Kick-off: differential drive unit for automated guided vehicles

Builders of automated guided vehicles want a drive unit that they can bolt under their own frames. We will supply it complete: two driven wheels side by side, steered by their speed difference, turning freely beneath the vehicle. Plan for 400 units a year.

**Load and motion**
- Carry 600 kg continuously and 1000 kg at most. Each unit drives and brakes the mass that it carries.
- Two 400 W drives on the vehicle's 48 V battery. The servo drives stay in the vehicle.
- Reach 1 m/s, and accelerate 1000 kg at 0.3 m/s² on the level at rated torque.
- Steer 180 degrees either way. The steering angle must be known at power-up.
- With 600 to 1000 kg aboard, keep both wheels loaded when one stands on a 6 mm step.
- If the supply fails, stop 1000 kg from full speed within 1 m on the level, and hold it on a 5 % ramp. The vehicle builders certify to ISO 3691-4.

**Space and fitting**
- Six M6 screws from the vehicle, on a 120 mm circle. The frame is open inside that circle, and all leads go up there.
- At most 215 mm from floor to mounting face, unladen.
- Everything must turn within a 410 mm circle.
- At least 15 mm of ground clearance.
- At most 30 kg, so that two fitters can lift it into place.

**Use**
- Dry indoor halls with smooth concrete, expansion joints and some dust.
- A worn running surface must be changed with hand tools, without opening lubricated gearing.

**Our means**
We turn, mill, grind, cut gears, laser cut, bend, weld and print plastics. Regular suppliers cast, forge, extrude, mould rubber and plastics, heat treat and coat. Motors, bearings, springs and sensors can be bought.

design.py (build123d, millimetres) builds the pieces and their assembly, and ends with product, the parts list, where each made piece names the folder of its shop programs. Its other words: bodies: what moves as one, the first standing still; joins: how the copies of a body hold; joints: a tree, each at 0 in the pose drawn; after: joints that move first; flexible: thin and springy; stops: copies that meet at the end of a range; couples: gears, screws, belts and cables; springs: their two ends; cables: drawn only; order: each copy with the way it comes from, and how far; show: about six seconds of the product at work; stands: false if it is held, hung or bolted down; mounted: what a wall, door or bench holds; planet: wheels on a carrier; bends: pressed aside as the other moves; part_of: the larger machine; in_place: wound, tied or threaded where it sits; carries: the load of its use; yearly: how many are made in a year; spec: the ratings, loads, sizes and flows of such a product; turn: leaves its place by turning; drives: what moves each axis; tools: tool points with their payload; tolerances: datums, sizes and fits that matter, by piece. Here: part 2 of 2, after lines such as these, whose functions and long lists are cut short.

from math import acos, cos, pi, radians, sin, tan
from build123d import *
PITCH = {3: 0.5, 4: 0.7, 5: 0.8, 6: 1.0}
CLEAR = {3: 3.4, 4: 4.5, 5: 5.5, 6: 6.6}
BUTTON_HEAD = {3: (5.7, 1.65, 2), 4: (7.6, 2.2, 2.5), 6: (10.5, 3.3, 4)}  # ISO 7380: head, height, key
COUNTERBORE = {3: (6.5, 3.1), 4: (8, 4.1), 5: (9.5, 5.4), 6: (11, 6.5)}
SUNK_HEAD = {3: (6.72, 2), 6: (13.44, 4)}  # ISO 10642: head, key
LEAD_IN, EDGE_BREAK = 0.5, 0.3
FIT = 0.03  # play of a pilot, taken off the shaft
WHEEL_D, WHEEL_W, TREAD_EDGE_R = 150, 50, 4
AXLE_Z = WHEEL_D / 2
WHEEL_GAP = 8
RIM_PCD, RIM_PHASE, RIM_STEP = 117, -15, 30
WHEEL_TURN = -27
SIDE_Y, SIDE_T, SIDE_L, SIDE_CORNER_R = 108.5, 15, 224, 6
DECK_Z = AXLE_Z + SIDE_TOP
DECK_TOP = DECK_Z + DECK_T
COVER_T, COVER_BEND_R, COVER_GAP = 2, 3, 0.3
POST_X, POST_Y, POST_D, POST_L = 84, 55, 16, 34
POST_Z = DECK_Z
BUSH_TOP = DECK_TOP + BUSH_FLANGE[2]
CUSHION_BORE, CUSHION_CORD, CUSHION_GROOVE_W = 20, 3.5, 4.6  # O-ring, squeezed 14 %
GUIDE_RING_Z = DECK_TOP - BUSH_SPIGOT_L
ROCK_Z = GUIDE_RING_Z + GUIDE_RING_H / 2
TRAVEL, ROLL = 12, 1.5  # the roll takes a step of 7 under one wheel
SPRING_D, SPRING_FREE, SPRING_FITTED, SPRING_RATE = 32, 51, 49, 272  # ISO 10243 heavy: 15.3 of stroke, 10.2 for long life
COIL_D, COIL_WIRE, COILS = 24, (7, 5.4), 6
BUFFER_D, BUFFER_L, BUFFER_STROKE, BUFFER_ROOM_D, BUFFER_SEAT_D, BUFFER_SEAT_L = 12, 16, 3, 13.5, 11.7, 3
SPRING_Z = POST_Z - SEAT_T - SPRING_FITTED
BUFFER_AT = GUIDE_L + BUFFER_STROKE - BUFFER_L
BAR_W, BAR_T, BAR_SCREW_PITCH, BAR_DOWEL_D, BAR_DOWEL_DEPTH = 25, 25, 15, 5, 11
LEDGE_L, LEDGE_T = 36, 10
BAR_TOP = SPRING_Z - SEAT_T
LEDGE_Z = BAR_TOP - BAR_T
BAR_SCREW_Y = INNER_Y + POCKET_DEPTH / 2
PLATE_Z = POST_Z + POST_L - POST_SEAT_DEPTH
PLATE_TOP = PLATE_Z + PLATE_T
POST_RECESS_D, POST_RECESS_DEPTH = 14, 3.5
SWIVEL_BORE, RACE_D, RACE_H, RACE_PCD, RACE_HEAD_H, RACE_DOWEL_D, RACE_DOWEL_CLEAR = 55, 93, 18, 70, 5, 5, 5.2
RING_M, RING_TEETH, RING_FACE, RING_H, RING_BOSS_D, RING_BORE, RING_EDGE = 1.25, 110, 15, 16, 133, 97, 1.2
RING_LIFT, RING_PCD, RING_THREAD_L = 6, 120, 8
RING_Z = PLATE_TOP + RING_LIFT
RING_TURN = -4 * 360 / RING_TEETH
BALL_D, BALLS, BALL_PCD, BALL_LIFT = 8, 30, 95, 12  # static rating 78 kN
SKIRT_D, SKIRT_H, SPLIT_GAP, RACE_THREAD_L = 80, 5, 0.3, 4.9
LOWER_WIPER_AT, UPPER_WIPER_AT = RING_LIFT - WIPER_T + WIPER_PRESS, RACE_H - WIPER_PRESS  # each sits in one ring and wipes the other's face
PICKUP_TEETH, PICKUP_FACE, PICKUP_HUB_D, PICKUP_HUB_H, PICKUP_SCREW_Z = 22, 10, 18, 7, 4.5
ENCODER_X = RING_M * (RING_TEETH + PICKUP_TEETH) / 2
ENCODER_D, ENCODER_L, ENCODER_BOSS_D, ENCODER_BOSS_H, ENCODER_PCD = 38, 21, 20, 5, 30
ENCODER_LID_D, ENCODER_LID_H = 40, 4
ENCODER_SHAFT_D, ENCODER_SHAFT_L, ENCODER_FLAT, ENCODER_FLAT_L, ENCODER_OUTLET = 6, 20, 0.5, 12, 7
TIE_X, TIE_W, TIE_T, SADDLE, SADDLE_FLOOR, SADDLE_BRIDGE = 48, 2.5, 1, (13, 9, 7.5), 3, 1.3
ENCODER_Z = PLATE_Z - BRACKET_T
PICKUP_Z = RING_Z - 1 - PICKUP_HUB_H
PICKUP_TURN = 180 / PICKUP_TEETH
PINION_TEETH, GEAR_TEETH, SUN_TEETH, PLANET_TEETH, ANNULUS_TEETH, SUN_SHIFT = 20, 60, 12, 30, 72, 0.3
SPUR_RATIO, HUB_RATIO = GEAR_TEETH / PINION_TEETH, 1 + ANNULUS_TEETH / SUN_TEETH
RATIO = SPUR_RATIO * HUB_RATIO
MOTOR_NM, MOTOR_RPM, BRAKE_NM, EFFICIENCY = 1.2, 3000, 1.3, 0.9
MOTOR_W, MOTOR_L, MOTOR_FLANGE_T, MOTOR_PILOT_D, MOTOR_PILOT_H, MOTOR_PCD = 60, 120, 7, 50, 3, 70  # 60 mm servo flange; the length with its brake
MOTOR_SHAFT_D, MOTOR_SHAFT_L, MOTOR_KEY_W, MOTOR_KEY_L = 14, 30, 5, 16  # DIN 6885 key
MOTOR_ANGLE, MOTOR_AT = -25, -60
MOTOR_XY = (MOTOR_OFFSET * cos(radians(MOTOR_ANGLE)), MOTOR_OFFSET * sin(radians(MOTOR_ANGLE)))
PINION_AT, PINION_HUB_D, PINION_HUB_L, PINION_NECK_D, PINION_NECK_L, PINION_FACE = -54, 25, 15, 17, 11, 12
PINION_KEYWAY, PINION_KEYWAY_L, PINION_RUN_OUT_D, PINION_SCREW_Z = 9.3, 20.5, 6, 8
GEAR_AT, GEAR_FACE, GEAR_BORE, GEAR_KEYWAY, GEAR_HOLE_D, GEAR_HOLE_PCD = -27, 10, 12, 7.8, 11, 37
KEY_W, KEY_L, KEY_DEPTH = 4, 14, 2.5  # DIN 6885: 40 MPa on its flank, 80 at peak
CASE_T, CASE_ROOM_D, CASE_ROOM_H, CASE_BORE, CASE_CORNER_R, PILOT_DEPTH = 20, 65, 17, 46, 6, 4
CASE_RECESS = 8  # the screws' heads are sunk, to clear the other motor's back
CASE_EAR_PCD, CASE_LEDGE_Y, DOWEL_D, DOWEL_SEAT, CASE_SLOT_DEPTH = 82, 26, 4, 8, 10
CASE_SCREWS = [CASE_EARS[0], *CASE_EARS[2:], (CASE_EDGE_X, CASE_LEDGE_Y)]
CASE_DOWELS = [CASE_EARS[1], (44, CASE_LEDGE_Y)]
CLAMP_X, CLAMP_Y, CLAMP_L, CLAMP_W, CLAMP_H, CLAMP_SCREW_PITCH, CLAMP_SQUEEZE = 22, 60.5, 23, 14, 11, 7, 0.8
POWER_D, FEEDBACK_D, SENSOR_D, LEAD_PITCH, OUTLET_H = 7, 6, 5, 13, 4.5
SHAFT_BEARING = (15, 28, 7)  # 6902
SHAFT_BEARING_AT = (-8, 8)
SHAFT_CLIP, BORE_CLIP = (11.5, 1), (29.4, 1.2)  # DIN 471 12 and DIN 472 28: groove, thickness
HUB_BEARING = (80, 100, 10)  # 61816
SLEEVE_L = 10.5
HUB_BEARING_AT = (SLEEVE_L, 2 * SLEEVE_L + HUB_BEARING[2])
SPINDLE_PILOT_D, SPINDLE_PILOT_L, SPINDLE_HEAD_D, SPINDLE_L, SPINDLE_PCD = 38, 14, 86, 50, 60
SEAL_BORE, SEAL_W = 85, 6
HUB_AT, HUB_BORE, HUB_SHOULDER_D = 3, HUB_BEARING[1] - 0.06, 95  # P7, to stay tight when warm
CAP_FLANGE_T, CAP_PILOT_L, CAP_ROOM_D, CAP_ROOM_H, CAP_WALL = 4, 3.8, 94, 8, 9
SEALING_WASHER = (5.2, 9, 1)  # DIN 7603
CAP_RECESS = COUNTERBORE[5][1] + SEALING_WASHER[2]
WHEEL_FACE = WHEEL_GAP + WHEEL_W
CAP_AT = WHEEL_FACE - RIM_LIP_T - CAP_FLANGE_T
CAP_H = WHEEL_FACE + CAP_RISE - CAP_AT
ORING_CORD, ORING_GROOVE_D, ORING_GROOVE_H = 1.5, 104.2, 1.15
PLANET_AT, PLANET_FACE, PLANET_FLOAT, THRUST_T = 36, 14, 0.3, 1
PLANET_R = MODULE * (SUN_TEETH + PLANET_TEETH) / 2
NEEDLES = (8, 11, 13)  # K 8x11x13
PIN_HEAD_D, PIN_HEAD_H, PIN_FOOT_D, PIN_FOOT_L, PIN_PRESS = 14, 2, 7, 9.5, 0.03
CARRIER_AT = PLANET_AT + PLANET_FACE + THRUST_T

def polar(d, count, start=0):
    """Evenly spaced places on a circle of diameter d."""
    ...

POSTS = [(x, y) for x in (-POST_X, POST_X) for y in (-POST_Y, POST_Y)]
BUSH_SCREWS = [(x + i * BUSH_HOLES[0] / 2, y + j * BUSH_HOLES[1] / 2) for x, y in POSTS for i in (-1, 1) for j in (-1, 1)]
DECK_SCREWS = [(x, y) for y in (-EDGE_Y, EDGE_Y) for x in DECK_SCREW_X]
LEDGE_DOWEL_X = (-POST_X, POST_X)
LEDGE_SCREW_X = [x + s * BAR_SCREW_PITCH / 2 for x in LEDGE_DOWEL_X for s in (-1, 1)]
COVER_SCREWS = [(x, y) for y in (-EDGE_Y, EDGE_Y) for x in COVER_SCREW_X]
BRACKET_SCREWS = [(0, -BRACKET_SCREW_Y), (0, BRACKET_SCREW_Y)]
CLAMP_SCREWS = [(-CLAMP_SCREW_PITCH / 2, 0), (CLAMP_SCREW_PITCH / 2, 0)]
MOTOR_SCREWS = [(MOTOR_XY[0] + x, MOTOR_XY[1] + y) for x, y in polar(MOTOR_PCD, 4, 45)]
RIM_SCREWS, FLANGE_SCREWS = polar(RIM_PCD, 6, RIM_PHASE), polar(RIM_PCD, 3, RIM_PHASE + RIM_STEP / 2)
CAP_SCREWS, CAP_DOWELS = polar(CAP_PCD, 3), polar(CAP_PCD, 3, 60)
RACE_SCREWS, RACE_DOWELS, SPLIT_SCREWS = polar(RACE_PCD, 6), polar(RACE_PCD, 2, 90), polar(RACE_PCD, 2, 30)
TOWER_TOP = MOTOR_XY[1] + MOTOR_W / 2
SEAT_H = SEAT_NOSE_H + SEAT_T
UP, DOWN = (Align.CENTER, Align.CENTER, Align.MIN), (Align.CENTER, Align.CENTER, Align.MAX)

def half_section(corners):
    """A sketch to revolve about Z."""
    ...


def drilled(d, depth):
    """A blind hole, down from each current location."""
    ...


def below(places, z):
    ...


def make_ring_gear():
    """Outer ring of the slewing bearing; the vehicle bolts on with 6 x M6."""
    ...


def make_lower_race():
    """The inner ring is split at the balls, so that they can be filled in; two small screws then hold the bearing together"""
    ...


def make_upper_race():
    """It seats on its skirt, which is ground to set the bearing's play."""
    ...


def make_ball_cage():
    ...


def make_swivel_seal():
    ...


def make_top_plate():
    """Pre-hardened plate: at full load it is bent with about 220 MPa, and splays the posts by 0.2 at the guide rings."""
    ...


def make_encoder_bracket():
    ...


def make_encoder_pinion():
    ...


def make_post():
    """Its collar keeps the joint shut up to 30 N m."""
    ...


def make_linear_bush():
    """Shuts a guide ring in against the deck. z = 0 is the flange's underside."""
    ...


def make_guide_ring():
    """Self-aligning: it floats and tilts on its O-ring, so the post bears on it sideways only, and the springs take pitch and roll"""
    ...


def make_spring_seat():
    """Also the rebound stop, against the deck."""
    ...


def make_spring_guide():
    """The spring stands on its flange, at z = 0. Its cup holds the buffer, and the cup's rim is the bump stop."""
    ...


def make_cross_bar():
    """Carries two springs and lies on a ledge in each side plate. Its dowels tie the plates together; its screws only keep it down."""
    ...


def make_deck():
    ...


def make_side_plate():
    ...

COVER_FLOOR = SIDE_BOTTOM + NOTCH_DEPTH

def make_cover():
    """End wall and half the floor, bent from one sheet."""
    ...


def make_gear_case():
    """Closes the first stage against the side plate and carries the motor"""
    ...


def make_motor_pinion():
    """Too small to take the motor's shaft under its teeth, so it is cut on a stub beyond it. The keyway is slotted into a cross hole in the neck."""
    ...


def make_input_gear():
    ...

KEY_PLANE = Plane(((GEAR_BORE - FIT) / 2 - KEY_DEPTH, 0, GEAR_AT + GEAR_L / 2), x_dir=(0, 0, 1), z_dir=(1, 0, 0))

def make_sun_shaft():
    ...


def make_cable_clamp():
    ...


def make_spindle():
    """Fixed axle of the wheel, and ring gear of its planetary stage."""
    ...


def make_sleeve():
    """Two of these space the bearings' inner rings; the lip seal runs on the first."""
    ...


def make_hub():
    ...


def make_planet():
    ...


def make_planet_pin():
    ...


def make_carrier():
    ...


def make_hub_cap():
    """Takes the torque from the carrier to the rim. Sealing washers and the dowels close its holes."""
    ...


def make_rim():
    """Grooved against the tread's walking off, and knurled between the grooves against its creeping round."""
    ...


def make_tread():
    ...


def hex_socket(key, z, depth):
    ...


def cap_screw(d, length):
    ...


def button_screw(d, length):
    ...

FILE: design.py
def sunk_screw(d, length):
    head, key = SUNK_HEAD[d]
    with BuildPart() as screw:
        revolve(half_section([(0, -length), (d, -length, 0.1 * d), (d, (d - head) / 2), (head, 0), (0, 0)]), Axis.Z)
        hex_socket(key, 0, 0.42 * d)
    return screw.part


def set_screw(d, length):
    with BuildPart() as screw:
        revolve(half_section([(0, -length), (d, -length, 0.12 * d), (d, 0), (0, 0)]), Axis.Z)
        hex_socket(d / 2, 0, 0.39 * length)
    return screw.part


def dowel(d, length):
    with BuildPart() as pin:
        revolve(half_section([(0, 0), (d, 0, 0.1 * d), (d, length, 0.1 * d), (0, length)]), Axis.Z)
    return pin.part


def plain_ring(bore, outside, height):
    with BuildPart() as ring:
        Cylinder(outside / 2, height, align=UP)
        Hole(bore / 2)
    return ring.part


def open_ring(bore, outside, height, gap):
    with BuildPart() as ring:
        add(plain_ring(bore, outside, height))
        Box(outside, gap, height, align=(Align.MAX, Align.CENTER, Align.MIN), mode=Mode.SUBTRACT)
    return ring.part


def bearing_rings(bore, outside, width, edge):
    """The inner ring, and the outer ring with balls and seals as one"""
    shoulder, lip = bore + 0.33 * (outside - bore), outside - 0.25 * (outside - bore)
    with BuildPart() as inner:
        revolve(half_section([(bore, 0, edge), (shoulder, 0), (shoulder, width), (bore, width, edge)]), Axis.Z)
    with BuildPart() as outer:
        revolve(half_section([(shoulder + 0.1, 0.3), (lip, 0.3), (lip, 0), (outside, 0, edge), (outside, width, edge), (lip, width),
                              (lip, width - 0.3), (shoulder + 0.1, width - 0.3)]), Axis.Z)
    return inner.part, outer.part


def make_ball():
    with BuildPart() as ball:
        Sphere(BALL_D / 2)
    return ball.part


def o_ring(bore, cord):
    with BuildPart() as ring:
        Torus((bore + cord) / 2, cord / 2)
    return ring.part


def make_buffer():
    with BuildPart() as buffer:
        revolve(half_section([(0, 0), (BUFFER_D, 0, LEAD_IN), (BUFFER_D, BUFFER_L, 1), (0, BUFFER_L)]), Axis.Z)
    return buffer.part


def make_lip_seal():
    outside = HUB_BEARING[1] + 0.2
    with BuildPart() as seal:
        revolve(half_section([(SEAL_BORE + 1, 0), (outside, 0), (outside, SEAL_W, LEAD_IN), (outside - 3, SEAL_W), (outside - 3, 1.5), (SEAL_BORE + 5, 1.5),
                              (SEAL_BORE + 4, SEAL_W - 1), (SEAL_BORE + 1.5, SEAL_W - 1), (SEAL_BORE - 0.3, SEAL_W - 2), (SEAL_BORE + 2, 1.5)]), Axis.Z)
    return seal.part


def make_key():
    with BuildPart() as key:
        with BuildSketch():
            SlotOverall(KEY_L, KEY_W)
        extrude(amount=KEY_W)
    return key.part


def make_spring():
    """Flat wire, both ends ground square."""
    lead = SPRING_FITTED / COILS
    with BuildPart() as spring:
        with BuildLine() as path:
            Helix(lead, SPRING_FITTED + lead * 2, COIL_D / 2, center=(0, 0, -lead))
        with BuildSketch(Plane.XZ):
            with Locations((COIL_D / 2, -lead)):
                Rectangle(*COIL_WIRE)
        sweep(path=path.line, is_frenet=True)
        Box(2 * SPRING_D, 2 * SPRING_D, SPRING_FITTED, align=UP, mode=Mode.INTERSECT)
    return spring.part


def make_motor():
    """With a spring-applied brake behind the winding. z = 0 is the flange's face; both leads leave the terminal box toward -X."""
    box_z = -(SIDE_Y + MOTOR_AT) - CLAMP_Y
    with BuildPart() as motor:
        with BuildSketch():
            RectangleRounded(MOTOR_W, MOTOR_W, CASE_CORNER_R)
        extrude(amount=-MOTOR_L)
        with BuildSketch(Plane.XY.offset(-MOTOR_FLANGE_T)):
            with GridLocations(MOTOR_W, MOTOR_W, 2, 2):
                RectangleRounded(21, 21, 5)
        extrude(amount=-MOTOR_L, mode=Mode.SUBTRACT)
        Cylinder((MOTOR_PILOT_D - FIT) / 2, MOTOR_PILOT_H, align=UP)
        with Locations(*polar(MOTOR_PCD, 4, 45)):
            Hole(CLEAR[5] / 2)
        with Locations((0, 0, MOTOR_PILOT_H)):
            drilled(MOTOR_SHAFT_D + 0.1, 20 + MOTOR_PILOT_H)
        with Locations((4, MOTOR_W / 2, box_z)):
            Box(24, 2 * OUTLET_H + 1, 22, align=(Align.CENTER, Align.MIN, Align.CENTER))
        with Locations(*[(-8, MOTOR_W / 2 + OUTLET_H + 0.5, box_z + s * LEAD_PITCH / 2) for s in (-1, 1)]):
            Cylinder(OUTLET_H - 0.2, 12, rotation=(0, 90, 0))
    return motor.part


def make_motor_shaft():
    with BuildPart() as shaft:
        revolve(half_section([(0, -20), (MOTOR_SHAFT_D, -20), (MOTOR_SHAFT_D, MOTOR_SHAFT_L, LEAD_IN), (0, MOTOR_SHAFT_L)]), Axis.Z)
        with BuildSketch(Plane((MOTOR_SHAFT_D / 2 - 3, 0, MOTOR_SHAFT_L - 3 - MOTOR_KEY_L / 2), x_dir=(0, 0, 1), z_dir=(1, 0, 0))):
            SlotOverall(MOTOR_KEY_L, MOTOR_KEY_W)
        extrude(amount=MOTOR_KEY_W)
    return shaft.part


def make_tie_mount():
    """z = 0 is the face that lies on the plate."""
    with BuildPart() as mount:
        Box(*SADDLE, align=DOWN)
        Hole(CLEAR[3] / 2)
        with below([(0, 0)], -SADDLE[2]):
            drilled(BUTTON_HEAD[3][0] + 0.5, SADDLE[2] - SADDLE_FLOOR)
        with Locations((0, 0, SADDLE_BRIDGE - SADDLE[2])):
            Box(TIE_W + 0.5, SADDLE[1], TIE_T + 0.3, align=UP, mode=Mode.SUBTRACT)
    return mount.part


def make_cable_tie():
    """Drawn tight; z = 0 is the saddle's seat."""
    half = [(SADDLE[1] / 2, SADDLE_BRIDGE), (SADDLE[1] / 2, 0), (SENSOR_D / 3, -SENSOR_D)]
    with BuildPart() as tie:
        with BuildSketch(Plane.YZ):
            loop = Polygon(*[(-y, z) for y, z in half], *reversed(half), align=None)
            offset(amount=TIE_T)
            add(loop, mode=Mode.SUBTRACT)
        extrude(amount=TIE_W / 2, both=True)
        with Locations((0, SADDLE[1] / 2 + TIE_T / 2, 0)):
            Box(4.5, 3.5, 4.5, align=(Align.CENTER, Align.MIN, Align.CENTER))
    return tie.part


def make_encoder():
    """z = 0 is the mounting face; the lead leaves toward -X."""
    with BuildPart() as encoder:
        revolve(half_section([(0, -ENCODER_L), (ENCODER_LID_D, -ENCODER_L, LEAD_IN), (ENCODER_LID_D, ENCODER_LID_H - ENCODER_L, LEAD_IN),
                              (ENCODER_D, ENCODER_LID_H - ENCODER_L), (ENCODER_D, 0, LEAD_IN), (ENCODER_BOSS_D, 0),
                              (ENCODER_BOSS_D, ENCODER_BOSS_H, LEAD_IN), (0, ENCODER_BOSS_H)]), Axis.Z)
        with Locations((0, 0, ENCODER_BOSS_H)):
            drilled(ENCODER_SHAFT_D + 0.1, 10 + ENCODER_BOSS_H)
        with Locations(*polar(ENCODER_PCD, 3)):
            drilled(3, 7)
        with Locations((-ENCODER_D / 2, 0, -ENCODER_OUTLET)):
            Cylinder(4, 12, rotation=(0, 90, 0))
    return encoder.part


def make_encoder_shaft():
    with BuildPart() as shaft:
        revolve(half_section([(0, -10), (ENCODER_SHAFT_D, -10), (ENCODER_SHAFT_D, ENCODER_SHAFT_L, 0.3), (0, ENCODER_SHAFT_L)]), Axis.Z)
        with Locations((ENCODER_SHAFT_D / 2, 0, ENCODER_SHAFT_L)):
            Box(2 * ENCODER_FLAT, ENCODER_SHAFT_D, ENCODER_FLAT_L, align=DOWN, mode=Mode.SUBTRACT)
    return shaft.part


# ---------------------------------------------------------------- places
HALVES = [Rot(0, 0, 0), Rot(0, 0, 180)]  # the left half is the right one, turned about the swivel axis
SIDES = [half * Location((0, -SIDE_Y, AXLE_Z), (90, 0, 0)) for half in HALVES]  # Z outward along the axle, Y up
FLIP = Rot(180, 0, 0)
SUN_TURN = 180 / SUN_TEETH + HUB_RATIO * WHEEL_TURN
MOTOR_TURN = MOTOR_ANGLE + 180 + 180 / PINION_TEETH - SPUR_RATIO * (SUN_TURN - MOTOR_ANGLE)
WHEELS = [side * Rot(0, 0, WHEEL_TURN) for side in SIDES]
RIMS = [wheel * Rot(0, 0, k * RIM_STEP) for k, wheel in enumerate(WHEELS)]
SUNS = [side * Rot(0, 0, SUN_TURN) for side in SIDES]
MOTORS = [side * Pos(*MOTOR_XY, 0) for side in SIDES]
ROTORS = [motor * Rot(0, 0, MOTOR_TURN) for motor in MOTORS]
PLANETS = [side * Rot(0, 0, WHEEL_TURN + a) * Pos(PLANET_R, 0, 0) * Rot(0, 0, -(WHEEL_TURN + a) * ANNULUS_TEETH / PLANET_TEETH) for side in SIDES for a in (0, 120, 240)]
CLAMPS = [half * Pos(CLAMP_X, -CLAMP_Y, AXLE_Z + TOWER_TOP) * Rot(0, 0, 180) for half in HALVES]
PICKUP = Pos(ENCODER_X, 0, 0) * Rot(0, 0, PICKUP_TURN)
BALL_Z = PLATE_TOP + BALL_LIFT
MOTOR_SET_SCREW = Location((0, MOTOR_SHAFT_D / 2 + 5, PINION_AT + PINION_SCREW_Z), (-90, 0, 0))
PICKUP_SET_SCREW = Location((ENCODER_SHAFT_D / 2 - ENCODER_FLAT + 6, 0, PICKUP_Z + PICKUP_SCREW_Z), (0, 90, 0))


def on(frames, z, shape, places=((0, 0),), flipped=False):
    """A copy at each place, at height z, in each frame."""
    return [frame * Pos(x, y, z) * (FLIP if flipped else Location()) * shape for frame in frames for x, y in places]


if __name__ == "__main__":
    WORLD = [Location()]
    hub_inner, hub_outer = bearing_rings(*HUB_BEARING, 0.6)
    shaft_inner, shaft_outer = bearing_rings(*SHAFT_BEARING, 0.3)
    swivel_seal = make_swivel_seal()
    assembly = Compound(children=[
        Location((0, 0, RING_Z), (0, 0, RING_TURN)) * make_ring_gear(),  # Ring gear-1
        Location((0, 0, PLATE_TOP)) * make_lower_race(),  # Lower race-1
        Location((0, 0, BALL_Z - SKIRT_H)) * make_upper_race(),  # Upper race-1
        Location((0, 0, BALL_Z)) * make_ball_cage(),  # Ball cage-1
        *on(WORLD, BALL_Z, make_ball(), polar(BALL_PCD, BALLS)),  # Ball
        *[Pos(0, 0, PLATE_TOP + z) * swivel_seal for z in (LOWER_WIPER_AT, UPPER_WIPER_AT)],  # Swivel seal
        *on(WORLD, PLATE_TOP + COUNTERBORE[3][1], cap_screw(3, 8), SPLIT_SCREWS, True),  # Split screw
        *on(WORLD, PLATE_TOP + RACE_H - RACE_HEAD_H, cap_screw(5, 20), RACE_SCREWS),  # Race screw
        *on(WORLD, PLATE_Z + 1, dowel(RACE_DOWEL_D, 20), RACE_DOWELS),  # Race dowel
        Location((0, 0, PLATE_Z)) * make_top_plate(),  # Top plate-1
        Location((ENCODER_X, 0, ENCODER_Z)) * make_encoder_bracket(),  # Encoder bracket-1
        Location((ENCODER_X, 0, ENCODER_Z)) * make_encoder(),  # Encoder-1
        PICKUP * Pos(0, 0, ENCODER_Z) * make_encoder_shaft(),  # Encoder shaft-1
        PICKUP * Pos(0, 0, PICKUP_Z) * make_encoder_pinion(),  # Encoder pinion-1
        PICKUP * PICKUP_SET_SCREW * set_screw(3, 6),  # Encoder set screw-1
        *on([Pos(ENCODER_X, 0, 0)], PLATE_Z, sunk_screw(3, 8), polar(ENCODER_PCD, 3)),  # Encoder screw
        *on([Pos(ENCODER_X, 0, 0)], ENCODER_Z, cap_screw(3, 10), BRACKET_SCREWS, True),  # Bracket screw
        Location((TIE_X, 0, PLATE_Z)) * make_tie_mount(),  # Tie mount-1
        Location((TIE_X, 0, PLATE_Z - SADDLE_FLOOR)) * FLIP * button_screw(3, 8),  # Tie mount screw-1
        Location((TIE_X, 0, PLATE_Z - SADDLE[2])) * make_cable_tie(),  # Cable tie-1
        *on(WORLD, POST_Z, make_post(), POSTS),  # Post
        *on(WORLD, PLATE_TOP - POST_RECESS_DEPTH, button_screw(6, 12), POSTS),  # Post screw
        *on(WORLD, POST_Z - SEAT_H, make_spring_seat(), POSTS),  # Spring seat
        *on(WORLD, POST_Z - SEAT_H, sunk_screw(6, 16), POSTS, True),  # Seat screw
        *on(WORLD, SPRING_Z, make_spring(), POSTS),  # Spring
        *on(WORLD, SPRING_Z, make_spring_guide(), POSTS),  # Spring guide
        *on(WORLD, SPRING_Z + BUFFER_AT, make_buffer(), POSTS),  # Buffer
        *on(WORLD, DECK_TOP, make_linear_bush(), POSTS),  # Linear bush
        *on(WORLD, GUIDE_RING_Z, make_guide_ring(), POSTS),  # Guide ring
        *on(WORLD, ROCK_Z, o_ring(CUSHION_BORE, CUSHION_CORD), POSTS),  # Guide O-ring
        *on(WORLD, BUSH_TOP - COUNTERBORE[4][1], cap_screw(4, 8), BUSH_SCREWS),  # Bush screw
        Location((0, 0, DECK_Z)) * make_deck(),  # Deck-1
        *on(WORLD, DECK_TOP, plain_ring(5.3, 10, 1), DECK_SCREWS),  # Deck washer
        *on(WORLD, DECK_TOP + 1, open_ring(5.1, 9.2, 1.2, 0.6), DECK_SCREWS),  # Lock washer
        *on(WORLD, DECK_TOP + 2.2, cap_screw(5, 16), DECK_SCREWS),  # Deck screw
        *on(SIDES, 0, make_side_plate()),  # Side plate
        *on(WORLD, BAR_TOP, make_cross_bar(), [(-POST_X, 0), (POST_X, 0)]),  # Cross bar
        *on(HALVES, LEDGE_Z - LEDGE_T, cap_screw(5, 20), [(x, -BAR_SCREW_Y) for x in LEDGE_SCREW_X], True),  # Bar screw
        *on(HALVES, LEDGE_Z - LEDGE_T, dowel(BAR_DOWEL_D, 20), [(x, -BAR_SCREW_Y) for x in LEDGE_DOWEL_X]),  # Bar dowel
        *on(HALVES, AXLE_Z, make_cover()),  # Cover
        *on(HALVES, AXLE_Z + COVER_FLOOR - COVER_T, button_screw(4, 8), COVER_SCREWS, True),  # Cover screw
        *on(SIDES, -SIDE_T, make_gear_case()),  # Gear case
        *on(SIDES, CASE_RECESS - SIDE_T - CASE_T, cap_screw(5, 20), CASE_SCREWS, True),  # Case screw
        *on(SIDES, -SIDE_T - 9, dowel(DOWEL_D, 16), CASE_DOWELS),  # Case dowel
        *on(MOTORS, MOTOR_AT, make_motor()),  # Motor
        *on(ROTORS, MOTOR_AT, make_motor_shaft()),  # Motor shaft
        *on(SIDES, MOTOR_AT - MOTOR_FLANGE_T, cap_screw(5, 16), MOTOR_SCREWS, True),  # Motor screw
        *on(ROTORS, PINION_AT, make_motor_pinion()),  # Motor pinion
        *on([rotor * MOTOR_SET_SCREW for rotor in ROTORS], 0, set_screw(4, 5)),  # Pinion set screw
        *on(CLAMPS, 0, make_cable_clamp()),  # Cable clamp
        *on(CLAMPS, CLAMP_H, cap_screw(3, 16), CLAMP_SCREWS),  # Clamp screw
        *on(SUNS, GEAR_AT, make_input_gear()),  # Input gear
        *on([sun * KEY_PLANE.location for sun in SUNS], 0, make_key()),  # Gear key
        *on(SUNS, GEAR_AT - SHAFT_CLIP[1], open_ring(SHAFT_CLIP[0], 15, SHAFT_CLIP[1], 2)),  # Gear circlip
        *on(SUNS, 0, make_sun_shaft()),  # Sun shaft
        *on([sun * Pos(0, 0, z) for sun in SUNS for z in SHAFT_BEARING_AT], 0, shaft_inner),  # Shaft bearing inner
        *on([side * Pos(0, 0, z) for side in SIDES for z in SHAFT_BEARING_AT], 0, shaft_outer),  # Shaft bearing outer
        *on(SIDES, SHAFT_BEARING_AT[0] - BORE_CLIP[1], open_ring(24.5, BORE_CLIP[0], BORE_CLIP[1], 6)),  # Bearing circlip
        *on(SIDES, 0, make_spindle()),  # Spindle
        *on(SIDES, COUNTERBORE[6][1] - SIDE_T, cap_screw(6, 16), polar(SPINDLE_PCD, 6), True),  # Spindle screw
        *on([side * Pos(0, 0, z - SLEEVE_L) for side in SIDES for z in HUB_BEARING_AT], 0, make_sleeve()),  # Sleeve
        *on([side * Pos(0, 0, z) for side in SIDES for z in HUB_BEARING_AT], 0, hub_inner),  # Hub bearing inner
        *on([side * Pos(0, 0, z) for side in SIDES for z in HUB_BEARING_AT], 0, hub_outer),  # Hub bearing outer
        *on(WHEELS, HUB_AT + LEAD_IN, make_lip_seal()),  # Lip seal
        *on(WHEELS, HUB_AT, make_hub()),  # Hub
        *on(WHEELS, CAP_AT - ORING_GROOVE_H / 2, o_ring(HUB_BEARING[1], ORING_CORD)),  # O-ring
        *on(PLANETS, PLANET_AT, make_planet()),  # Planet
        *on(PLANETS, PLANET_AT + (PLANET_FACE - NEEDLES[2]) / 2, plain_ring(*NEEDLES)),  # Needle cage
        *on(WHEELS, CARRIER_AT - THRUST_T, plain_ring(NEEDLES[0], PIN_HEAD_D, THRUST_T), polar(2 * PLANET_R, 3)),  # Thrust washer
        *on(WHEELS, CARRIER_AT, make_planet_pin(), polar(2 * PLANET_R, 3)),  # Planet pin
        *on(WHEELS, CARRIER_AT, make_carrier()),  # Carrier
        *on(WHEELS, CAP_AT, make_hub_cap()),  # Hub cap
        *on(WHEELS, CAP_AT + CAP_H - CAP_RECESS, plain_ring(*SEALING_WASHER), CAP_SCREWS),  # Sealing washer
        *on(WHEELS, CAP_AT + CAP_H - COUNTERBORE[5][1], cap_screw(5, 12), CAP_SCREWS),  # Cap screw
        *on(WHEELS, CARRIER_AT + 2, dowel(DOWEL_D, 14), CAP_DOWELS),  # Cap dowel
        *on(WHEELS, CAP_AT + CAP_FLANGE_T, sunk_screw(3, 10), FLANGE_SCREWS),  # Flange screw
        *on(RIMS, WHEEL_GAP, make_rim()),  # Rim
        *on(RIMS, WHEEL_GAP, make_tread()),  # Tread
        *on(RIMS, WHEEL_FACE - COUNTERBORE[5][1], cap_screw(5, 20), RIM_SCREWS),  # Rim screw
    ])


# ---------------------------------------------------------------- product
def named(piece, count=1, group=0):
    """The names of one group of copies: of one side, or of one planet."""
    return [f"{piece}-{group * count + k + 1}" for k in range(count)]


def every(*pieces):
    return [name for piece, count in pieces for name in named(piece, count)]


def point(place):
    return [round(v, 3) for v in place.position]


def way(place, direction=(0, 0, 1)):
    return [round(v, 5) for v in (place * Pos(*direction)).position - place.position]


def made(folder, material, finish):
    return {"folder": folder, "material": material, "finish": finish}


def put(copies, direction=None, travel=40):
    step = {"put": [copies] if isinstance(copies, str) else copies}
    return {**step, "from": direction, "travel": travel} if direction else step


NAMES = ("right", "left")
ABOVE, BELOW = [0, 0, 1], [0, 0, -1]
BLACK = "#1c1c1e paint"

MOTOR = f"brushless servo motor 48 V 400 W 12 A, 1.2 N m at 3000 rpm, 60 mm flange, with encoder, leads and spring-applied brake of {BRAKE_NM} N m"
ENCODER = "multi-turn absolute encoder 24 V 1 W, CAN, 38 mm body, 6 mm shaft"
HUB_BALL_BEARING = "ball bearing 61816-2RS C3 80x100x10"


def drive_steps(k):
    """One side plate with its hub reducer, first stage and motor."""
    side, out, inward = NAMES[k], way(SIDES[k]), way(SIDES[k], (0, 0, -1))

    def one(piece):
        return named(piece, 1, k)

    def bearing(piece, i):
        return [f"{piece} bearing {ring}-{2 * k + i + 1}" for ring in ("inner", "outer")]

    return {"group": f"{side} drive", "steps": [
        {"group": f"{side} hub", "steps": [
            put(one("Hub")), put(bearing("Hub", 1), out), put(f"Sleeve-{2 * k + 2}", inward), put(bearing("Hub", 0), inward), put(one("Lip seal"), inward),
            put(one("Spindle"), out, 70), put(f"Sleeve-{2 * k + 1}", inward),
            {"group": f"{side} sun", "steps": [put(one("Sun shaft")), put(bearing("Shaft", 0), inward), put(bearing("Shaft", 1), out, 50),
                                               put(one("Gear key"), way(SUNS[k], (1, 0, 0)), 10)]},
            put(f"@{side} sun", inward, 80), put(one("Bearing circlip"), inward, 30),
            {"group": f"{side} cap", "steps": [
                put(one("Carrier")), put(named("Thrust washer", 3, k), inward, 10), put(named("Planet", 3, k), inward, 20),
                put(named("Needle cage", 3, k), inward, 20), put(named("Planet pin", 3, k), inward, 35), put(named("Cap dowel", 3, k), out, 20),
                put(one("Hub cap"), out), put(named("Sealing washer", 3, k), out, 15), put(named("Cap screw", 3, k), out, 20), put(one("O-ring"), inward, 20)]},
            put(f"@{side} cap", out), put(named("Flange screw", 3, k), out, 30)]},
        put(one("Side plate")), put(f"@{side} hub", out), put(named("Spindle screw", 6, k), inward, 30),
        put(one("Input gear"), inward, 20), put(one("Gear circlip"), inward, 10), put(named("Case dowel", 2, k), inward, 20),
        put(one("Gear case"), inward, 30), put(named("Case screw", 4, k), inward, 60),
        {"group": f"{side} motor", "steps": [put(one("Motor") + one("Motor shaft")), put(one("Motor pinion"), out),
                                             put(one("Pinion set screw"), way(ROTORS[k] * MOTOR_SET_SCREW), 10)]},
        put(f"@{side} motor", inward, 65), put(named("Motor screw", 4, k), inward, 120)]}


def ledge_steps(k):
    return [put(named("Bar dowel", 2, k), BELOW), put(named("Bar screw", 4, k), BELOW)]


def wheel_steps(k):
    side, out = NAMES[k], way(SIDES[k])
    return [{"group": f"{side} wheel", "steps": [put(named("Rim", 1, k)), {"put": named("Tread", 1, k), "in_place": "poured"}]},
            put(f"@{side} wheel", out, 70), put(named("Rim screw", 6, k), out, 30)]


def side_bodies(k):
    wheel = [("Hub", 1), ("Hub bearing outer", 2), ("Lip seal", 1), ("O-ring", 1), ("Hub cap", 1), ("Carrier", 1), ("Planet pin", 3), ("Thrust washer", 3),
             ("Sealing washer", 3), ("Cap screw", 3), ("Cap dowel", 3), ("Flange screw", 3), ("Rim", 1), ("Tread", 1), ("Rim screw", 6)]
    sun = [("Sun shaft", 1), ("Shaft bearing inner", 2), ("Input gear", 1), ("Gear key", 1), ("Gear circlip", 1)]
    rotor = [("Motor shaft", 1), ("Motor pinion", 1), ("Pinion set screw", 1)]
    bodies = {f"{NAMES[k]} {body}": [n for piece, count in pieces for n in named(piece, count, k)] for body, pieces in (("wheel", wheel), ("sun", sun), ("rotor", rotor))}
    return bodies | {f"{NAMES[k]} planet {i + 1}": named("Planet", 1, 3 * k + i) + named("Needle cage", 1, 3 * k + i) for i in range(3)}


def side_joints(k):
    """All turn about +Y, so that a positive angle of either wheel drives forward."""
    side = NAMES[k]
    hinges = [("wheel", "box", SIDES[k] * Pos(0, 0, WHEEL_GAP + WHEEL_W / 2)), ("sun", "box", SIDES[k]), ("rotor", "box", MOTORS[k] * Pos(0, 0, MOTOR_AT))]
    hinges += [(f"planet {i + 1}", f"{side} wheel", PLANETS[3 * k + i] * Pos(0, 0, PLANET_AT + PLANET_FACE / 2)) for i in range(3)]
    return [{"name": f"{side} {name}", "type": "hinge", "on": parent, "moves": f"{side} {name}", "at": point(place), "axis": [0, 1, 0]} for name, parent, place in hinges]


def side_couples(k):
    side, n = NAMES[k], k + 1
    return [{"follows": f"{side} sun", "drive": f"{side} wheel", "ratio": HUB_RATIO, "between": [f"Sun shaft-{n}", f"Planet-{3 * k + 1}"], "planet": True},
            {"follows": f"{side} rotor", "drive": f"{side} sun", "ratio": -SPUR_RATIO, "between": [f"Motor pinion-{n}", f"Input gear-{n}"]},
            *[{"follows": f"{side} planet {i + 1}", "drive": f"{side} wheel", "ratio": -ANNULUS_TEETH / PLANET_TEETH,
               "between": [f"Planet-{3 * k + i + 1}", f"Spindle-{n}"], "planet": True} for i in range(3)]]


def side_joins(k):
    def pairs(piece, count, seat, how="press"):
        return [[name, f"{seat}-{k + 1}", how] for name in named(piece, count, k)]

    return [*pairs("Hub bearing outer", 2, "Hub"), *pairs("Lip seal", 1, "Hub"), *pairs("Shaft bearing inner", 2, "Sun shaft"), *pairs("Planet pin", 3, "Carrier"),
            *pairs("Cap dowel", 3, "Carrier"), *pairs("Case dowel", 2, "Side plate"), *pairs("Bar dowel", 2, "Side plate"),
            *pairs("Tread", 1, "Rim", "overmould")]


def motor_lead(k, d, y, loop, rise, tail):
    """From motor k through the clamp on the other gear case, round a slack loop, and up the swivel's bore."""
    s, top = 1 - 2 * k, AXLE_Z + TOWER_TOP
    held = top + (d - CLAMP_SQUEEZE) / 2
    inside = [((MOTOR_XY[0] - 14, y, top + OUTLET_H + 0.5), (-1, 0, 0)), ((CLAMP_W - CLAMP_X, y, held), (-1, 0, 0)), ((-CLAMP_X - CLAMP_W / 2, y, held), (-1, 0, 0)), *loop]
    lead = [["box", [s * x, s * y, z], [s * u, s * v, w]] for (x, y, z), (u, v, w) in inside]
    return {"d": d, "finish": "black rubber", "through": lead + [["top", [s * rise[0], s * rise[1], PLATE_TOP], ABOVE], *tail]}


def arch(y, crest):
    """Out of the bore, over the ring and down past the plate's end."""
    return [["top", [-45, y, crest], [-1, 0, 0]], ["top", [-118, y + 4, crest - 29], [-0.75, 0.15, -0.6]]]


def loose_end(y, crest, x, end):
    return [*arch(y, crest), ["top", [x + 22, y + 42, crest - 108], [-0.4, 0.45, -0.8]], ["top", [x, end - 45, 16], [-0.1, 0.8, -0.6]], ["top", [x + 12, end, 4], [0.5, 1, 0]]]


def bared(lead, d, colours):
    """The cores that stand out of a lead's open end."""
    body, (x, y, z), heading = lead["through"][-1]
    fan = [k - (len(colours) - 1) / 2 for k in range(len(colours))]
    return [{"d": d, "finish": f"{colour} plastic", "through": [[body, [x + k * d / 2, y - k * d / 4, z], heading], [body, [x + 14 + 6 * k, y + 26 - 3 * k, z], [0.5 + 0.3 * k, 1, 0]]]}
            for k, colour in zip(fan, colours)]


def hank(y, crest, layer):
    """The spare length of a feedback lead, wound up."""
    turn = [(-HANK_R, HANK_L / 2, 0, 1), (0, HANK_L / 2 + HANK_R, 1, 0), (HANK_R, HANK_L / 2, 0, -1), (FEEDBACK_D, 0, 0, -1),
            (HANK_R, -HANK_L / 2, 0, -1), (0, -HANK_L / 2 - HANK_R, -1, 0), (-HANK_R, -HANK_L / 2, 0, 1), (-FEEDBACK_D, 0, 0, 1)]
    coil = (HANK_TURNS * turn)[1:]
    rise = 2 * FEEDBACK_D / len(turn)
    floor = (layer + 1) * FEEDBACK_D
    return [*arch(y, crest), ["top", [-168, y + 42, crest - 108], [-0.25, 0.55, -0.8]],
            *[["top", [HANK_AT[0] + u, HANK_AT[1] + v, floor + rise * (len(coil) - 1 - k)], [du, dv, 0]] for k, (u, v, du, dv) in enumerate(coil)]]


def hank_tie():
    """A twist of wire round the hank's waist."""
    (x, y), r, top = HANK_AT, 1.5 * FEEDBACK_D + 1, (2 * HANK_TURNS + 2) * FEEDBACK_D
    loop = [(-2, top + 6, 0.5, -1), (r, top - r, 0, -1), (r, r + 1, 0, -1), (0, 1, -1, 0), (-r, r + 1, 0, 1), (-r, top - r, 0, 1), (2, top + 6, 0.5, 1)]
    return {"d": 1.5, "finish": "black plastic", "through": [["top", [x + u, y + 0.3 * k, z], [du, 0, dz]] for k, (u, z, du, dz) in enumerate(loop)]}


def travel(ahead, swivel):
    """The wheel angles that roll the module ahead and turn it on the spot."""
    spin = swivel * (SIDE_Y + WHEEL_GAP + WHEEL_W / 2) / AXLE_Z
    return {"swivel": swivel, "right wheel": ahead + spin, "left wheel": ahead - spin}


POWER_LOOP = [((-52, 30, 97), (0, -1, 0.15)), ((-32, 2, 112), (0.8, -0.1, 0.6))]
FEEDBACK_LOOP = [((-62, 28, 96), (0, -1, 0.1)), ((-34, -9, 110), (0.85, -0.1, 0.5))]
HANK_AT, HANK_L, HANK_R, HANK_TURNS = (-130, 44), 90, 20, 2
POWER_LEADS = [motor_lead(k, POWER_D, CLAMP_Y - LEAD_PITCH / 2, POWER_LOOP, (-10, 3), tail) for k, tail in enumerate((loose_end(-3, 202, -192, 150), loose_end(-7, 209, -215, 140)))]
FEEDBACK_LEADS = [motor_lead(k, FEEDBACK_D, CLAMP_Y + LEAD_PITCH / 2, FEEDBACK_LOOP, (-10, -8), tail) for k, tail in enumerate((hank(-11, 201, 0), hank(5, 206, 1)))]
SENSOR_LEAD = {"d": SENSOR_D, "finish": "black rubber", "through": [
    ["top", [ENCODER_X - ENCODER_D / 2 - 6, 0, ENCODER_Z - ENCODER_OUTLET], [-1, 0, 0]], ["top", [TIE_X - SADDLE[0] / 2, 0, ENCODER_Z - ENCODER_OUTLET], [-1, 0, 0]],
    ["top", [25, -7, ENCODER_Z - ENCODER_OUTLET], [-1, -0.9, 0]], ["top", [12, -19, PLATE_TOP], ABOVE], *loose_end(-18, 201, -182, 125)]}
PAYLOAD = 1000  # kg at most, 600 for good; it goes from the ring through posts, springs and cross bars onto the side plates' ledges
RIDE = round(9.81 * PAYLOAD / (4 * SPRING_RATE) - (SPRING_FREE - SPRING_FITTED))  # 7 of the travel; the buffers touch at 1.2 g, the stops at 1.9 g
WHEEL_NM = round(MOTOR_NM * RATIO * EFFICIENCY, 1)

product = {
    "name": "AGV differential drive module, 2 x 400 W",
    "yearly": 400,
    "part_of": "automated guided vehicle",
    "stands": False,
    "mounted": ["Ring gear-1"],
    "pieces": {
        "Ring gear": made("ring_gear", "alloy steel 42CrMo4", "blackened steel"),
        "Lower race": made("lower_race", "alloy steel 42CrMo4", "blackened steel"),
        "Upper race": made("upper_race", "alloy steel 42CrMo4", "blackened steel"),
        "Ball cage": made("ball_cage", "PA12", "white plastic"),
        "Swivel seal": made("swivel_seal", "rubber NBR", "black rubber"),
        "Top plate": made("top_plate", "alloy steel 42CrMo4", BLACK),
        "Encoder bracket": made("encoder_bracket", "mild steel S235", "zinc steel"),
        "Encoder pinion": made("encoder_pinion", "acetal (POM)", "white plastic"),
        "Post": made("post", "steel C45", "chrome"),
        "Linear bush": made("linear_bush", "steel C45", "#55524e steel"),
        "Guide ring": made("guide_ring", "phosphor bronze", "bronze"),
        "Spring seat": made("spring_seat", "steel C45", "zinc steel"),
        "Spring guide": made("spring_guide", "steel C45", "blackened steel"),
        "Cross bar": made("cross_bar", "aluminium 6061-T6", "#222224 aluminium"),
        "Deck": made("deck", "structural steel S355", BLACK),
        "Side plate": made("side_plate", "structural steel S355", BLACK),
        "Cover": made("cover", "steel DC01", BLACK),
        "Gear case": made("gear_case", "aluminium 6061-T6", "#2a2a2c aluminium"),
        "Motor pinion": made("motor_pinion", "case-hardening steel 16MnCr5", "steel"),
        "Input gear": made("input_gear", "case-hardening steel 16MnCr5", "steel"),
        "Sun shaft": made("sun_shaft", "case-hardening steel 16MnCr5", "steel"),
        "Cable clamp": made("cable_clamp", "PA12", "black plastic"),
        "Spindle": made("spindle", "alloy steel 42CrMo4", "steel"),
        "Sleeve": made("sleeve", "steel C45", "steel"),
        "Hub": made("hub", "aluminium 6061-T6", "#c9bbb0 aluminium"),
        "Planet": made("planet", "case-hardening steel 16MnCr5", "steel"),
        "Planet pin": made("planet_pin", "bearing steel 100Cr6", "steel"),
        "Carrier": made("carrier", "steel C45", "steel"),
        "Hub cap": made("hub_cap", "aluminium 6061-T6", "#c9bbb0 aluminium"),
        "Rim": made("rim", "aluminium 6061-T6", "#dcd6d2 aluminium"),
        "Tread": made("tread", "rubber", "#f6ec10 plastic"),
        "Motor": {"bought": MOTOR, "finish": "black paint", "material": "aluminium", "grams": 1530},
        "Motor shaft": {"bought": MOTOR, "finish": "steel", "material": "steel", "grams": 70},
        "Encoder": {"bought": ENCODER, "finish": "black paint", "material": "aluminium", "grams": 110,
                    "threads": [{"male": False, "d": 3, "pitch": PITCH[3], "from": [x, y, 0], "to": [x, y, -7]} for x, y in polar(ENCODER_PCD, 3)]},
        "Encoder shaft": {"bought": ENCODER, "finish": "steel", "material": "steel", "grams": 7},
        "Spring": {"bought": f"die spring ISO 10243 heavy {SPRING_D} x {SPRING_FREE}, {SPRING_RATE} N/mm, free length {SPRING_FREE}", "finish": "blackened steel", "material": "spring steel", "grams": 130},
        "Buffer": {"bought": f"polyurethane buffer 90 Shore A {BUFFER_D}x{BUFFER_L}", "finish": "#b5651d rubber", "material": "TPU", "grams": 2},
        "Guide O-ring": {"bought": f"ORING {CUSHION_BORE}x{CUSHION_CORD}"},  # NBR, 90 Shore A
        "Hub bearing inner": {"bought": HUB_BALL_BEARING, "finish": "steel", "material": "steel", "grams": 60},
        "Hub bearing outer": {"bought": HUB_BALL_BEARING, "finish": "steel", "material": "steel", "grams": 90},
        "Shaft bearing inner": {"bought": "BEARING 6902"},
        "Shaft bearing outer": {"bought": "BEARING 6902"},
        "Needle cage": {"bought": "needle roller cage K 8x11x13", "finish": "steel", "material": "steel", "grams": 3},
        "Thrust washer": {"bought": "hardened shim washer DIN 988 8x14x1", "finish": "steel", "material": "steel", "grams": 1},
        "Lip seal": {"bought": "double-lip shaft seal NBR 85x100x6", "finish": "black rubber", "material": "rubber NBR", "grams": 22},
        "O-ring": {"bought": "ORING 100x1.5"},
        "Ball": {"bought": f"BALL {BALL_D}"},
        "Gear key": {"bought": "parallel key DIN 6885 A 4x4x14", "finish": "steel", "material": "steel", "grams": 1.7},
        "Gear circlip": {"bought": "circlip DIN 471 12x1", "finish": "blackened steel", "material": "spring steel", "grams": 0.5, "flexible": True},
        "Bearing circlip": {"bought": "circlip DIN 472 28x1.2", "finish": "blackened steel", "material": "spring steel", "grams": 1.8, "flexible": True},
        "Lock washer": {"bought": "spring lock washer DIN 127 M5", "finish": "steel", "material": "spring steel", "grams": 0.4},
        "Deck washer": {"bought": "ISO7089 M5"},
        "Tie mount": {"bought": "screw-on cable tie saddle 13x9x7.5", "finish": "black plastic", "material": "PA6", "grams": 0.7},
        "Cable tie": {"bought": "nylon cable tie 2.5x100, cut off", "finish": "black plastic", "material": "PA6", "grams": 0.2, "flexible": True},
        "Sealing washer": {"bought": "aluminium sealing ring DIN 7603 A 5x9x1", "finish": "aluminium", "material": "aluminium", "grams": 0.1},
        "Bar dowel": {"bought": "ISO2338 5x20"},
        "Race dowel": {"bought": "ISO2338 5x20"},
        "Case dowel": {"bought": "ISO2338 4x16"},
        "Cap dowel": {"bought": "ISO2338 4x14"},
        "Deck screw": {"bought": "ISO4762 M5x16", "finish": "#6b655e steel"},
        **{piece: {"bought": size, "finish": "blackened steel"} for piece, size in {
            "Race screw": "ISO4762 M5x20", "Split screw": "ISO4762 M3x8", "Encoder set screw": "ISO4026 M3x6", "Encoder screw": "ISO10642 M3x8", "Bracket screw": "ISO4762 M3x10",
            "Post screw": "ISO7380 M6x12", "Seat screw": "ISO10642 M6x16", "Bush screw": "ISO4762 M4x8", "Bar screw": "ISO4762 M5x20",
            "Cover screw": "ISO7380 M4x8", "Case screw": "ISO4762 M5x20", "Motor screw": "ISO4762 M5x16", "Pinion set screw": "ISO4026 M4x5",
            "Clamp screw": "ISO4762 M3x16", "Spindle screw": "ISO4762 M6x16", "Cap screw": "ISO4762 M5x12", "Flange screw": "ISO10642 M3x10",
            "Rim screw": "ISO4762 M5x20", "Tie mount screw": "ISO7380 M3x8"}.items()},
    },
    "bodies": {
        "ring": ["Ring gear-1", "Swivel seal-2"],
        "top": every(("Lower race", 1), ("Upper race", 1), ("Ball cage", 1), ("Ball", BALLS), ("Swivel seal", 1), ("Split screw", 2), ("Race screw", 6), ("Race dowel", 2),
                     ("Top plate", 1), ("Encoder bracket", 1), ("Encoder", 1), ("Encoder screw", 3), ("Bracket screw", 2), ("Post", 4), ("Post screw", 4),
                     ("Spring seat", 4), ("Seat screw", 4), ("Tie mount", 1), ("Tie mount screw", 1), ("Cable tie", 1)),
        "pickup": ["Encoder shaft-1", "Encoder pinion-1", "Encoder set screw-1"],
        "box": every(("Deck", 1), ("Deck washer", 8), ("Lock washer", 8), ("Deck screw", 8), ("Linear bush", 4), ("Guide ring", 4), ("Guide O-ring", 4), ("Bush screw", 16),
                     ("Spring", 4), ("Spring guide", 4), ("Buffer", 4), ("Side plate", 2), ("Cross bar", 2), ("Bar screw", 8), ("Bar dowel", 4), ("Cover", 2), ("Cover screw", 8), ("Gear case", 2),
                     ("Case screw", 8), ("Case dowel", 4), ("Motor", 2), ("Motor screw", 8), ("Cable clamp", 2), ("Clamp screw", 4),
                     ("Shaft bearing outer", 4), ("Bearing circlip", 2), ("Spindle", 2), ("Spindle screw", 12), ("Sleeve", 4), ("Hub bearing inner", 4)),
        **side_bodies(0), **side_bodies(1),
    },
    # The black screws are of class 12.9, button and countersunk ones 10.9. The deck screws have lock washers; all others in metal go in with medium thread locker.
    # The gear cases lie on flange sealant. Gears, guide rings and races are greased for life; the grease also keeps the balls in their cage while it is filled.
    "joins": [*side_joins(0), *side_joins(1), *[[name, "Top plate-1", "press"] for name in named("Race dowel", 2)],
              *[[f"Spring guide-{k + 1}", f"Cross bar-{k // 2 + 1}", "press"] for k in range(4)],
              *[[f"Buffer-{k + 1}", f"Spring guide-{k + 1}", "press"] for k in range(4)], ["Cable tie-1", "Tie mount-1", "tie"]],
    # Each carrier is screwed into its cap, and their dowel holes are reamed through both, so that all three dowels share the torque; the two are marked and stay a pair.
    "tolerances": {"together": [["Carrier", "Hub cap"]]},
    "joints": [
        {"name": "swivel", "type": "hinge", "on": "ring", "moves": "top", "at": [0, 0, BALL_Z], "axis": ABOVE},  # no stop: the vehicle keeps to +-180, for the leads, and without power the brakes hold it
        {"name": "steering encoder", "type": "hinge", "on": "top", "moves": "pickup", "at": [ENCODER_X, 0, ENCODER_Z], "axis": ABOVE},
        {"name": "suspension", "type": "turn-slide", "on": "top", "moves": "box", "at": [0, 0, ROCK_Z], "axis": ABOVE, "about": [1, 0, 0],
         "range": {"slide": [0, TRAVEL], "turn": [-ROLL, ROLL]}, "after": {"suspension.slide": RIDE}},
        *side_joints(0), *side_joints(1),
    ],
    "stops": [{"joint": "suspension.slide", "at": 0, "between": ["Spring seat-1", "Deck-1"]},
              {"joint": "suspension.slide", "at": TRAVEL, "between": ["Spring seat-1", "Spring guide-1"]}],
    "bends": [[f"Buffer-{k + 1}", f"Seat screw-{k + 1}"] for k in range(4)],
    "couples": [{"follows": "steering encoder", "drive": "swivel", "ratio": RING_TEETH / PICKUP_TEETH, "between": ["Encoder pinion-1", "Ring gear-1"], "planet": True},
                *side_couples(0), *side_couples(1)],
    "springs": [{"copy": f"Spring-{k + 1}", "from": ["box", [x, y, SPRING_Z]], "to": ["top", [x, y, SPRING_Z + SPRING_FITTED]]} for k, (x, y) in enumerate(POSTS)],
    # 1.1 m/s and 600 N of pull. With 1000 kg, rolling takes 7.4 N m a wheel, which leaves 0.4 m/s2 at rated torque.
    # The brakes give 27 N m a wheel: they stop that load within 0.7 m, and hold it on a slope of 7 %.
    "drives": [{"joint": f"{side} wheel", "by": [f"Motor-{k + 1}", f"Motor shaft-{k + 1}"], "rated": WHEEL_NM, "peak": 2 * WHEEL_NM,
                "speed": round(6 * MOTOR_RPM / RATIO), "brake": True} for k, side in enumerate(NAMES)],
    "tools": [{"on": "Ring gear-1", "at": [0, 0, RING_Z + RING_H], "payload_kg": PAYLOAD}],
    # 48 V from the vehicle's battery, 24 A (48 A peak): a fuse and a servo drive for each motor, in the vehicle.
    # Each motor: 12 A (24 A peak) by three 1.5 mm2 cores of its power lead; its encoder, 5 V 0.2 A, by its shielded feedback lead from the same drive.
    # 24 V, 0.65 A from the vehicle: each brake, 0.3 A, from its drive's brake output by a 0.5 mm2 pair in the power lead; the steering encoder, 0.05 A, by its four-core CAN lead.
    # The vehicle's stop button, or a fault of either drive or of the steering encoder, drops its safety relay: that ramps both drives down, then cuts their torque
    # and the brakes' supply. The brakes also close whenever the supply fails.
    "cables": [*POWER_LEADS, *FEEDBACK_LEADS, SENSOR_LEAD, hank_tie(), *bared(SENSOR_LEAD, 1.2, ("red", "black", "yellow", "white")),
               *[core for lead in POWER_LEADS for core in bared(lead, 2, ("red", "yellow", "black", "white", "orange"))]],
    "order": [
        drive_steps(0), drive_steps(1),
        {"group": "slewing ring", "steps": [
            put("Ring gear-1"), put("Ball cage-1", ABOVE, 20),
            *[put(f"Ball-{k + 1}", [-x, -y, 0], 15) for k, (x, y) in enumerate(polar(2, BALLS))],
            {"group": "lower race", "steps": [put("Lower race-1"), put("Swivel seal-1", ABOVE, 10)]}, put("@lower race", BELOW, 20),
            put("Upper race-1", ABOVE, 20), put(named("Split screw", 2), BELOW, 20), put("Swivel seal-2", ABOVE, 10)]},
        {"group": "top", "steps": [
            put("Top plate-1"), put(named("Race dowel", 2), ABOVE, 25), put("@slewing ring", ABOVE, 25), put(named("Race screw", 6), ABOVE, 30),
            {"group": "encoder", "steps": [put(["Encoder-1", "Encoder shaft-1"]), put("Encoder bracket-1", ABOVE, 30), put(named("Encoder screw", 3), ABOVE, 30)]},
            put("@encoder", BELOW), put(named("Bracket screw", 2), BELOW), put("Encoder pinion-1", ABOVE, 30),
            put("Encoder set screw-1", way(PICKUP * PICKUP_SET_SCREW), 25),
            put("Tie mount-1", BELOW, 15), put("Tie mount screw-1", BELOW, 20), {"put": ["Cable tie-1"], "in_place": "tied"},
            put(named("Post", 4), BELOW, 15), put(named("Post screw", 4), ABOVE, 20)]},
        *[{"group": f"bush {n}", "steps": [{"group": f"guide {n}", "steps": [put(f"Guide ring-{n}"), put(f"Guide O-ring-{n}", ABOVE, 10)]},
                                           put(f"Linear bush-{n}"), put(f"@guide {n}", BELOW, 15)]} for n in range(1, 5)],
        {"group": "deck", "steps": [
            put("Deck-1"), *[put(f"@bush {n}", ABOVE, 15) for n in range(1, 5)], put(named("Bush screw", 16), ABOVE, 20),
            put("@top", ABOVE), put(named("Spring seat", 4), BELOW, 10), put(named("Seat screw", 4), BELOW, 25)]},
        *[{"group": f"bar {k + 1}", "steps": [put(named("Cross bar", 1, k)), put(named("Spring guide", 2, k), ABOVE, 15), put(named("Buffer", 2, k), ABOVE, 20)]} for k in range(2)],
        put("@right drive"), put("@bar 1", [0, 1, 0], 60), put("@bar 2", [0, 1, 0], 60), *ledge_steps(0), put("@left drive", [0, 1, 0], 180), *ledge_steps(1),
        put(named("Cable clamp", 2), ABOVE), put(named("Clamp screw", 4), ABOVE), put(named("Spring", 4), ABOVE, 85),
        put("@deck", ABOVE, 50), put(named("Deck washer", 8), ABOVE, 10), put(named("Lock washer", 8), ABOVE, 10), put(named("Deck screw", 8), ABOVE, 25),
        {"put": ["Cover-1"], "path": [[3, 0, 0], [0, 0, -115]]}, {"put": ["Cover-2"], "path": [[-3, 0, 0], [0, 0, -115]]}, put(named("Cover screw", 8), BELOW, 15),
        *wheel_steps(0), *wheel_steps(1),
    ],
    "show": [
        {"move": {"suspension.slide": RIDE}, "seconds": 0.5},
        {"move": travel(300, 0), "seconds": 1, "steady": True},
        {"move": {**travel(400, 0), "suspension.slide": RIDE + 3, "suspension.turn": ROLL}, "seconds": 0.35, "steady": True},
        {"move": {**travel(500, 0), "suspension.turn": -ROLL}, "seconds": 0.35, "steady": True},
        {"move": {**travel(600, 0), "suspension.slide": RIDE, "suspension.turn": 0}, "seconds": 0.35, "steady": True},
        {"move": travel(600, 180), "seconds": 1.8},
        {"move": travel(600, 90), "seconds": 1},
        {"move": travel(960, 90), "seconds": 1.2},
    ],
    "carries": [{"on": named("Tread", 2), "newtons": 9.81 * PAYLOAD, "way": ABOVE}],
    "spec": {
        "grams": 21000,
        "volts": 48, "watts": 800,
        "mates": [["Ring gear-1", f"PCD {RING_PCD}"]],
    },
}
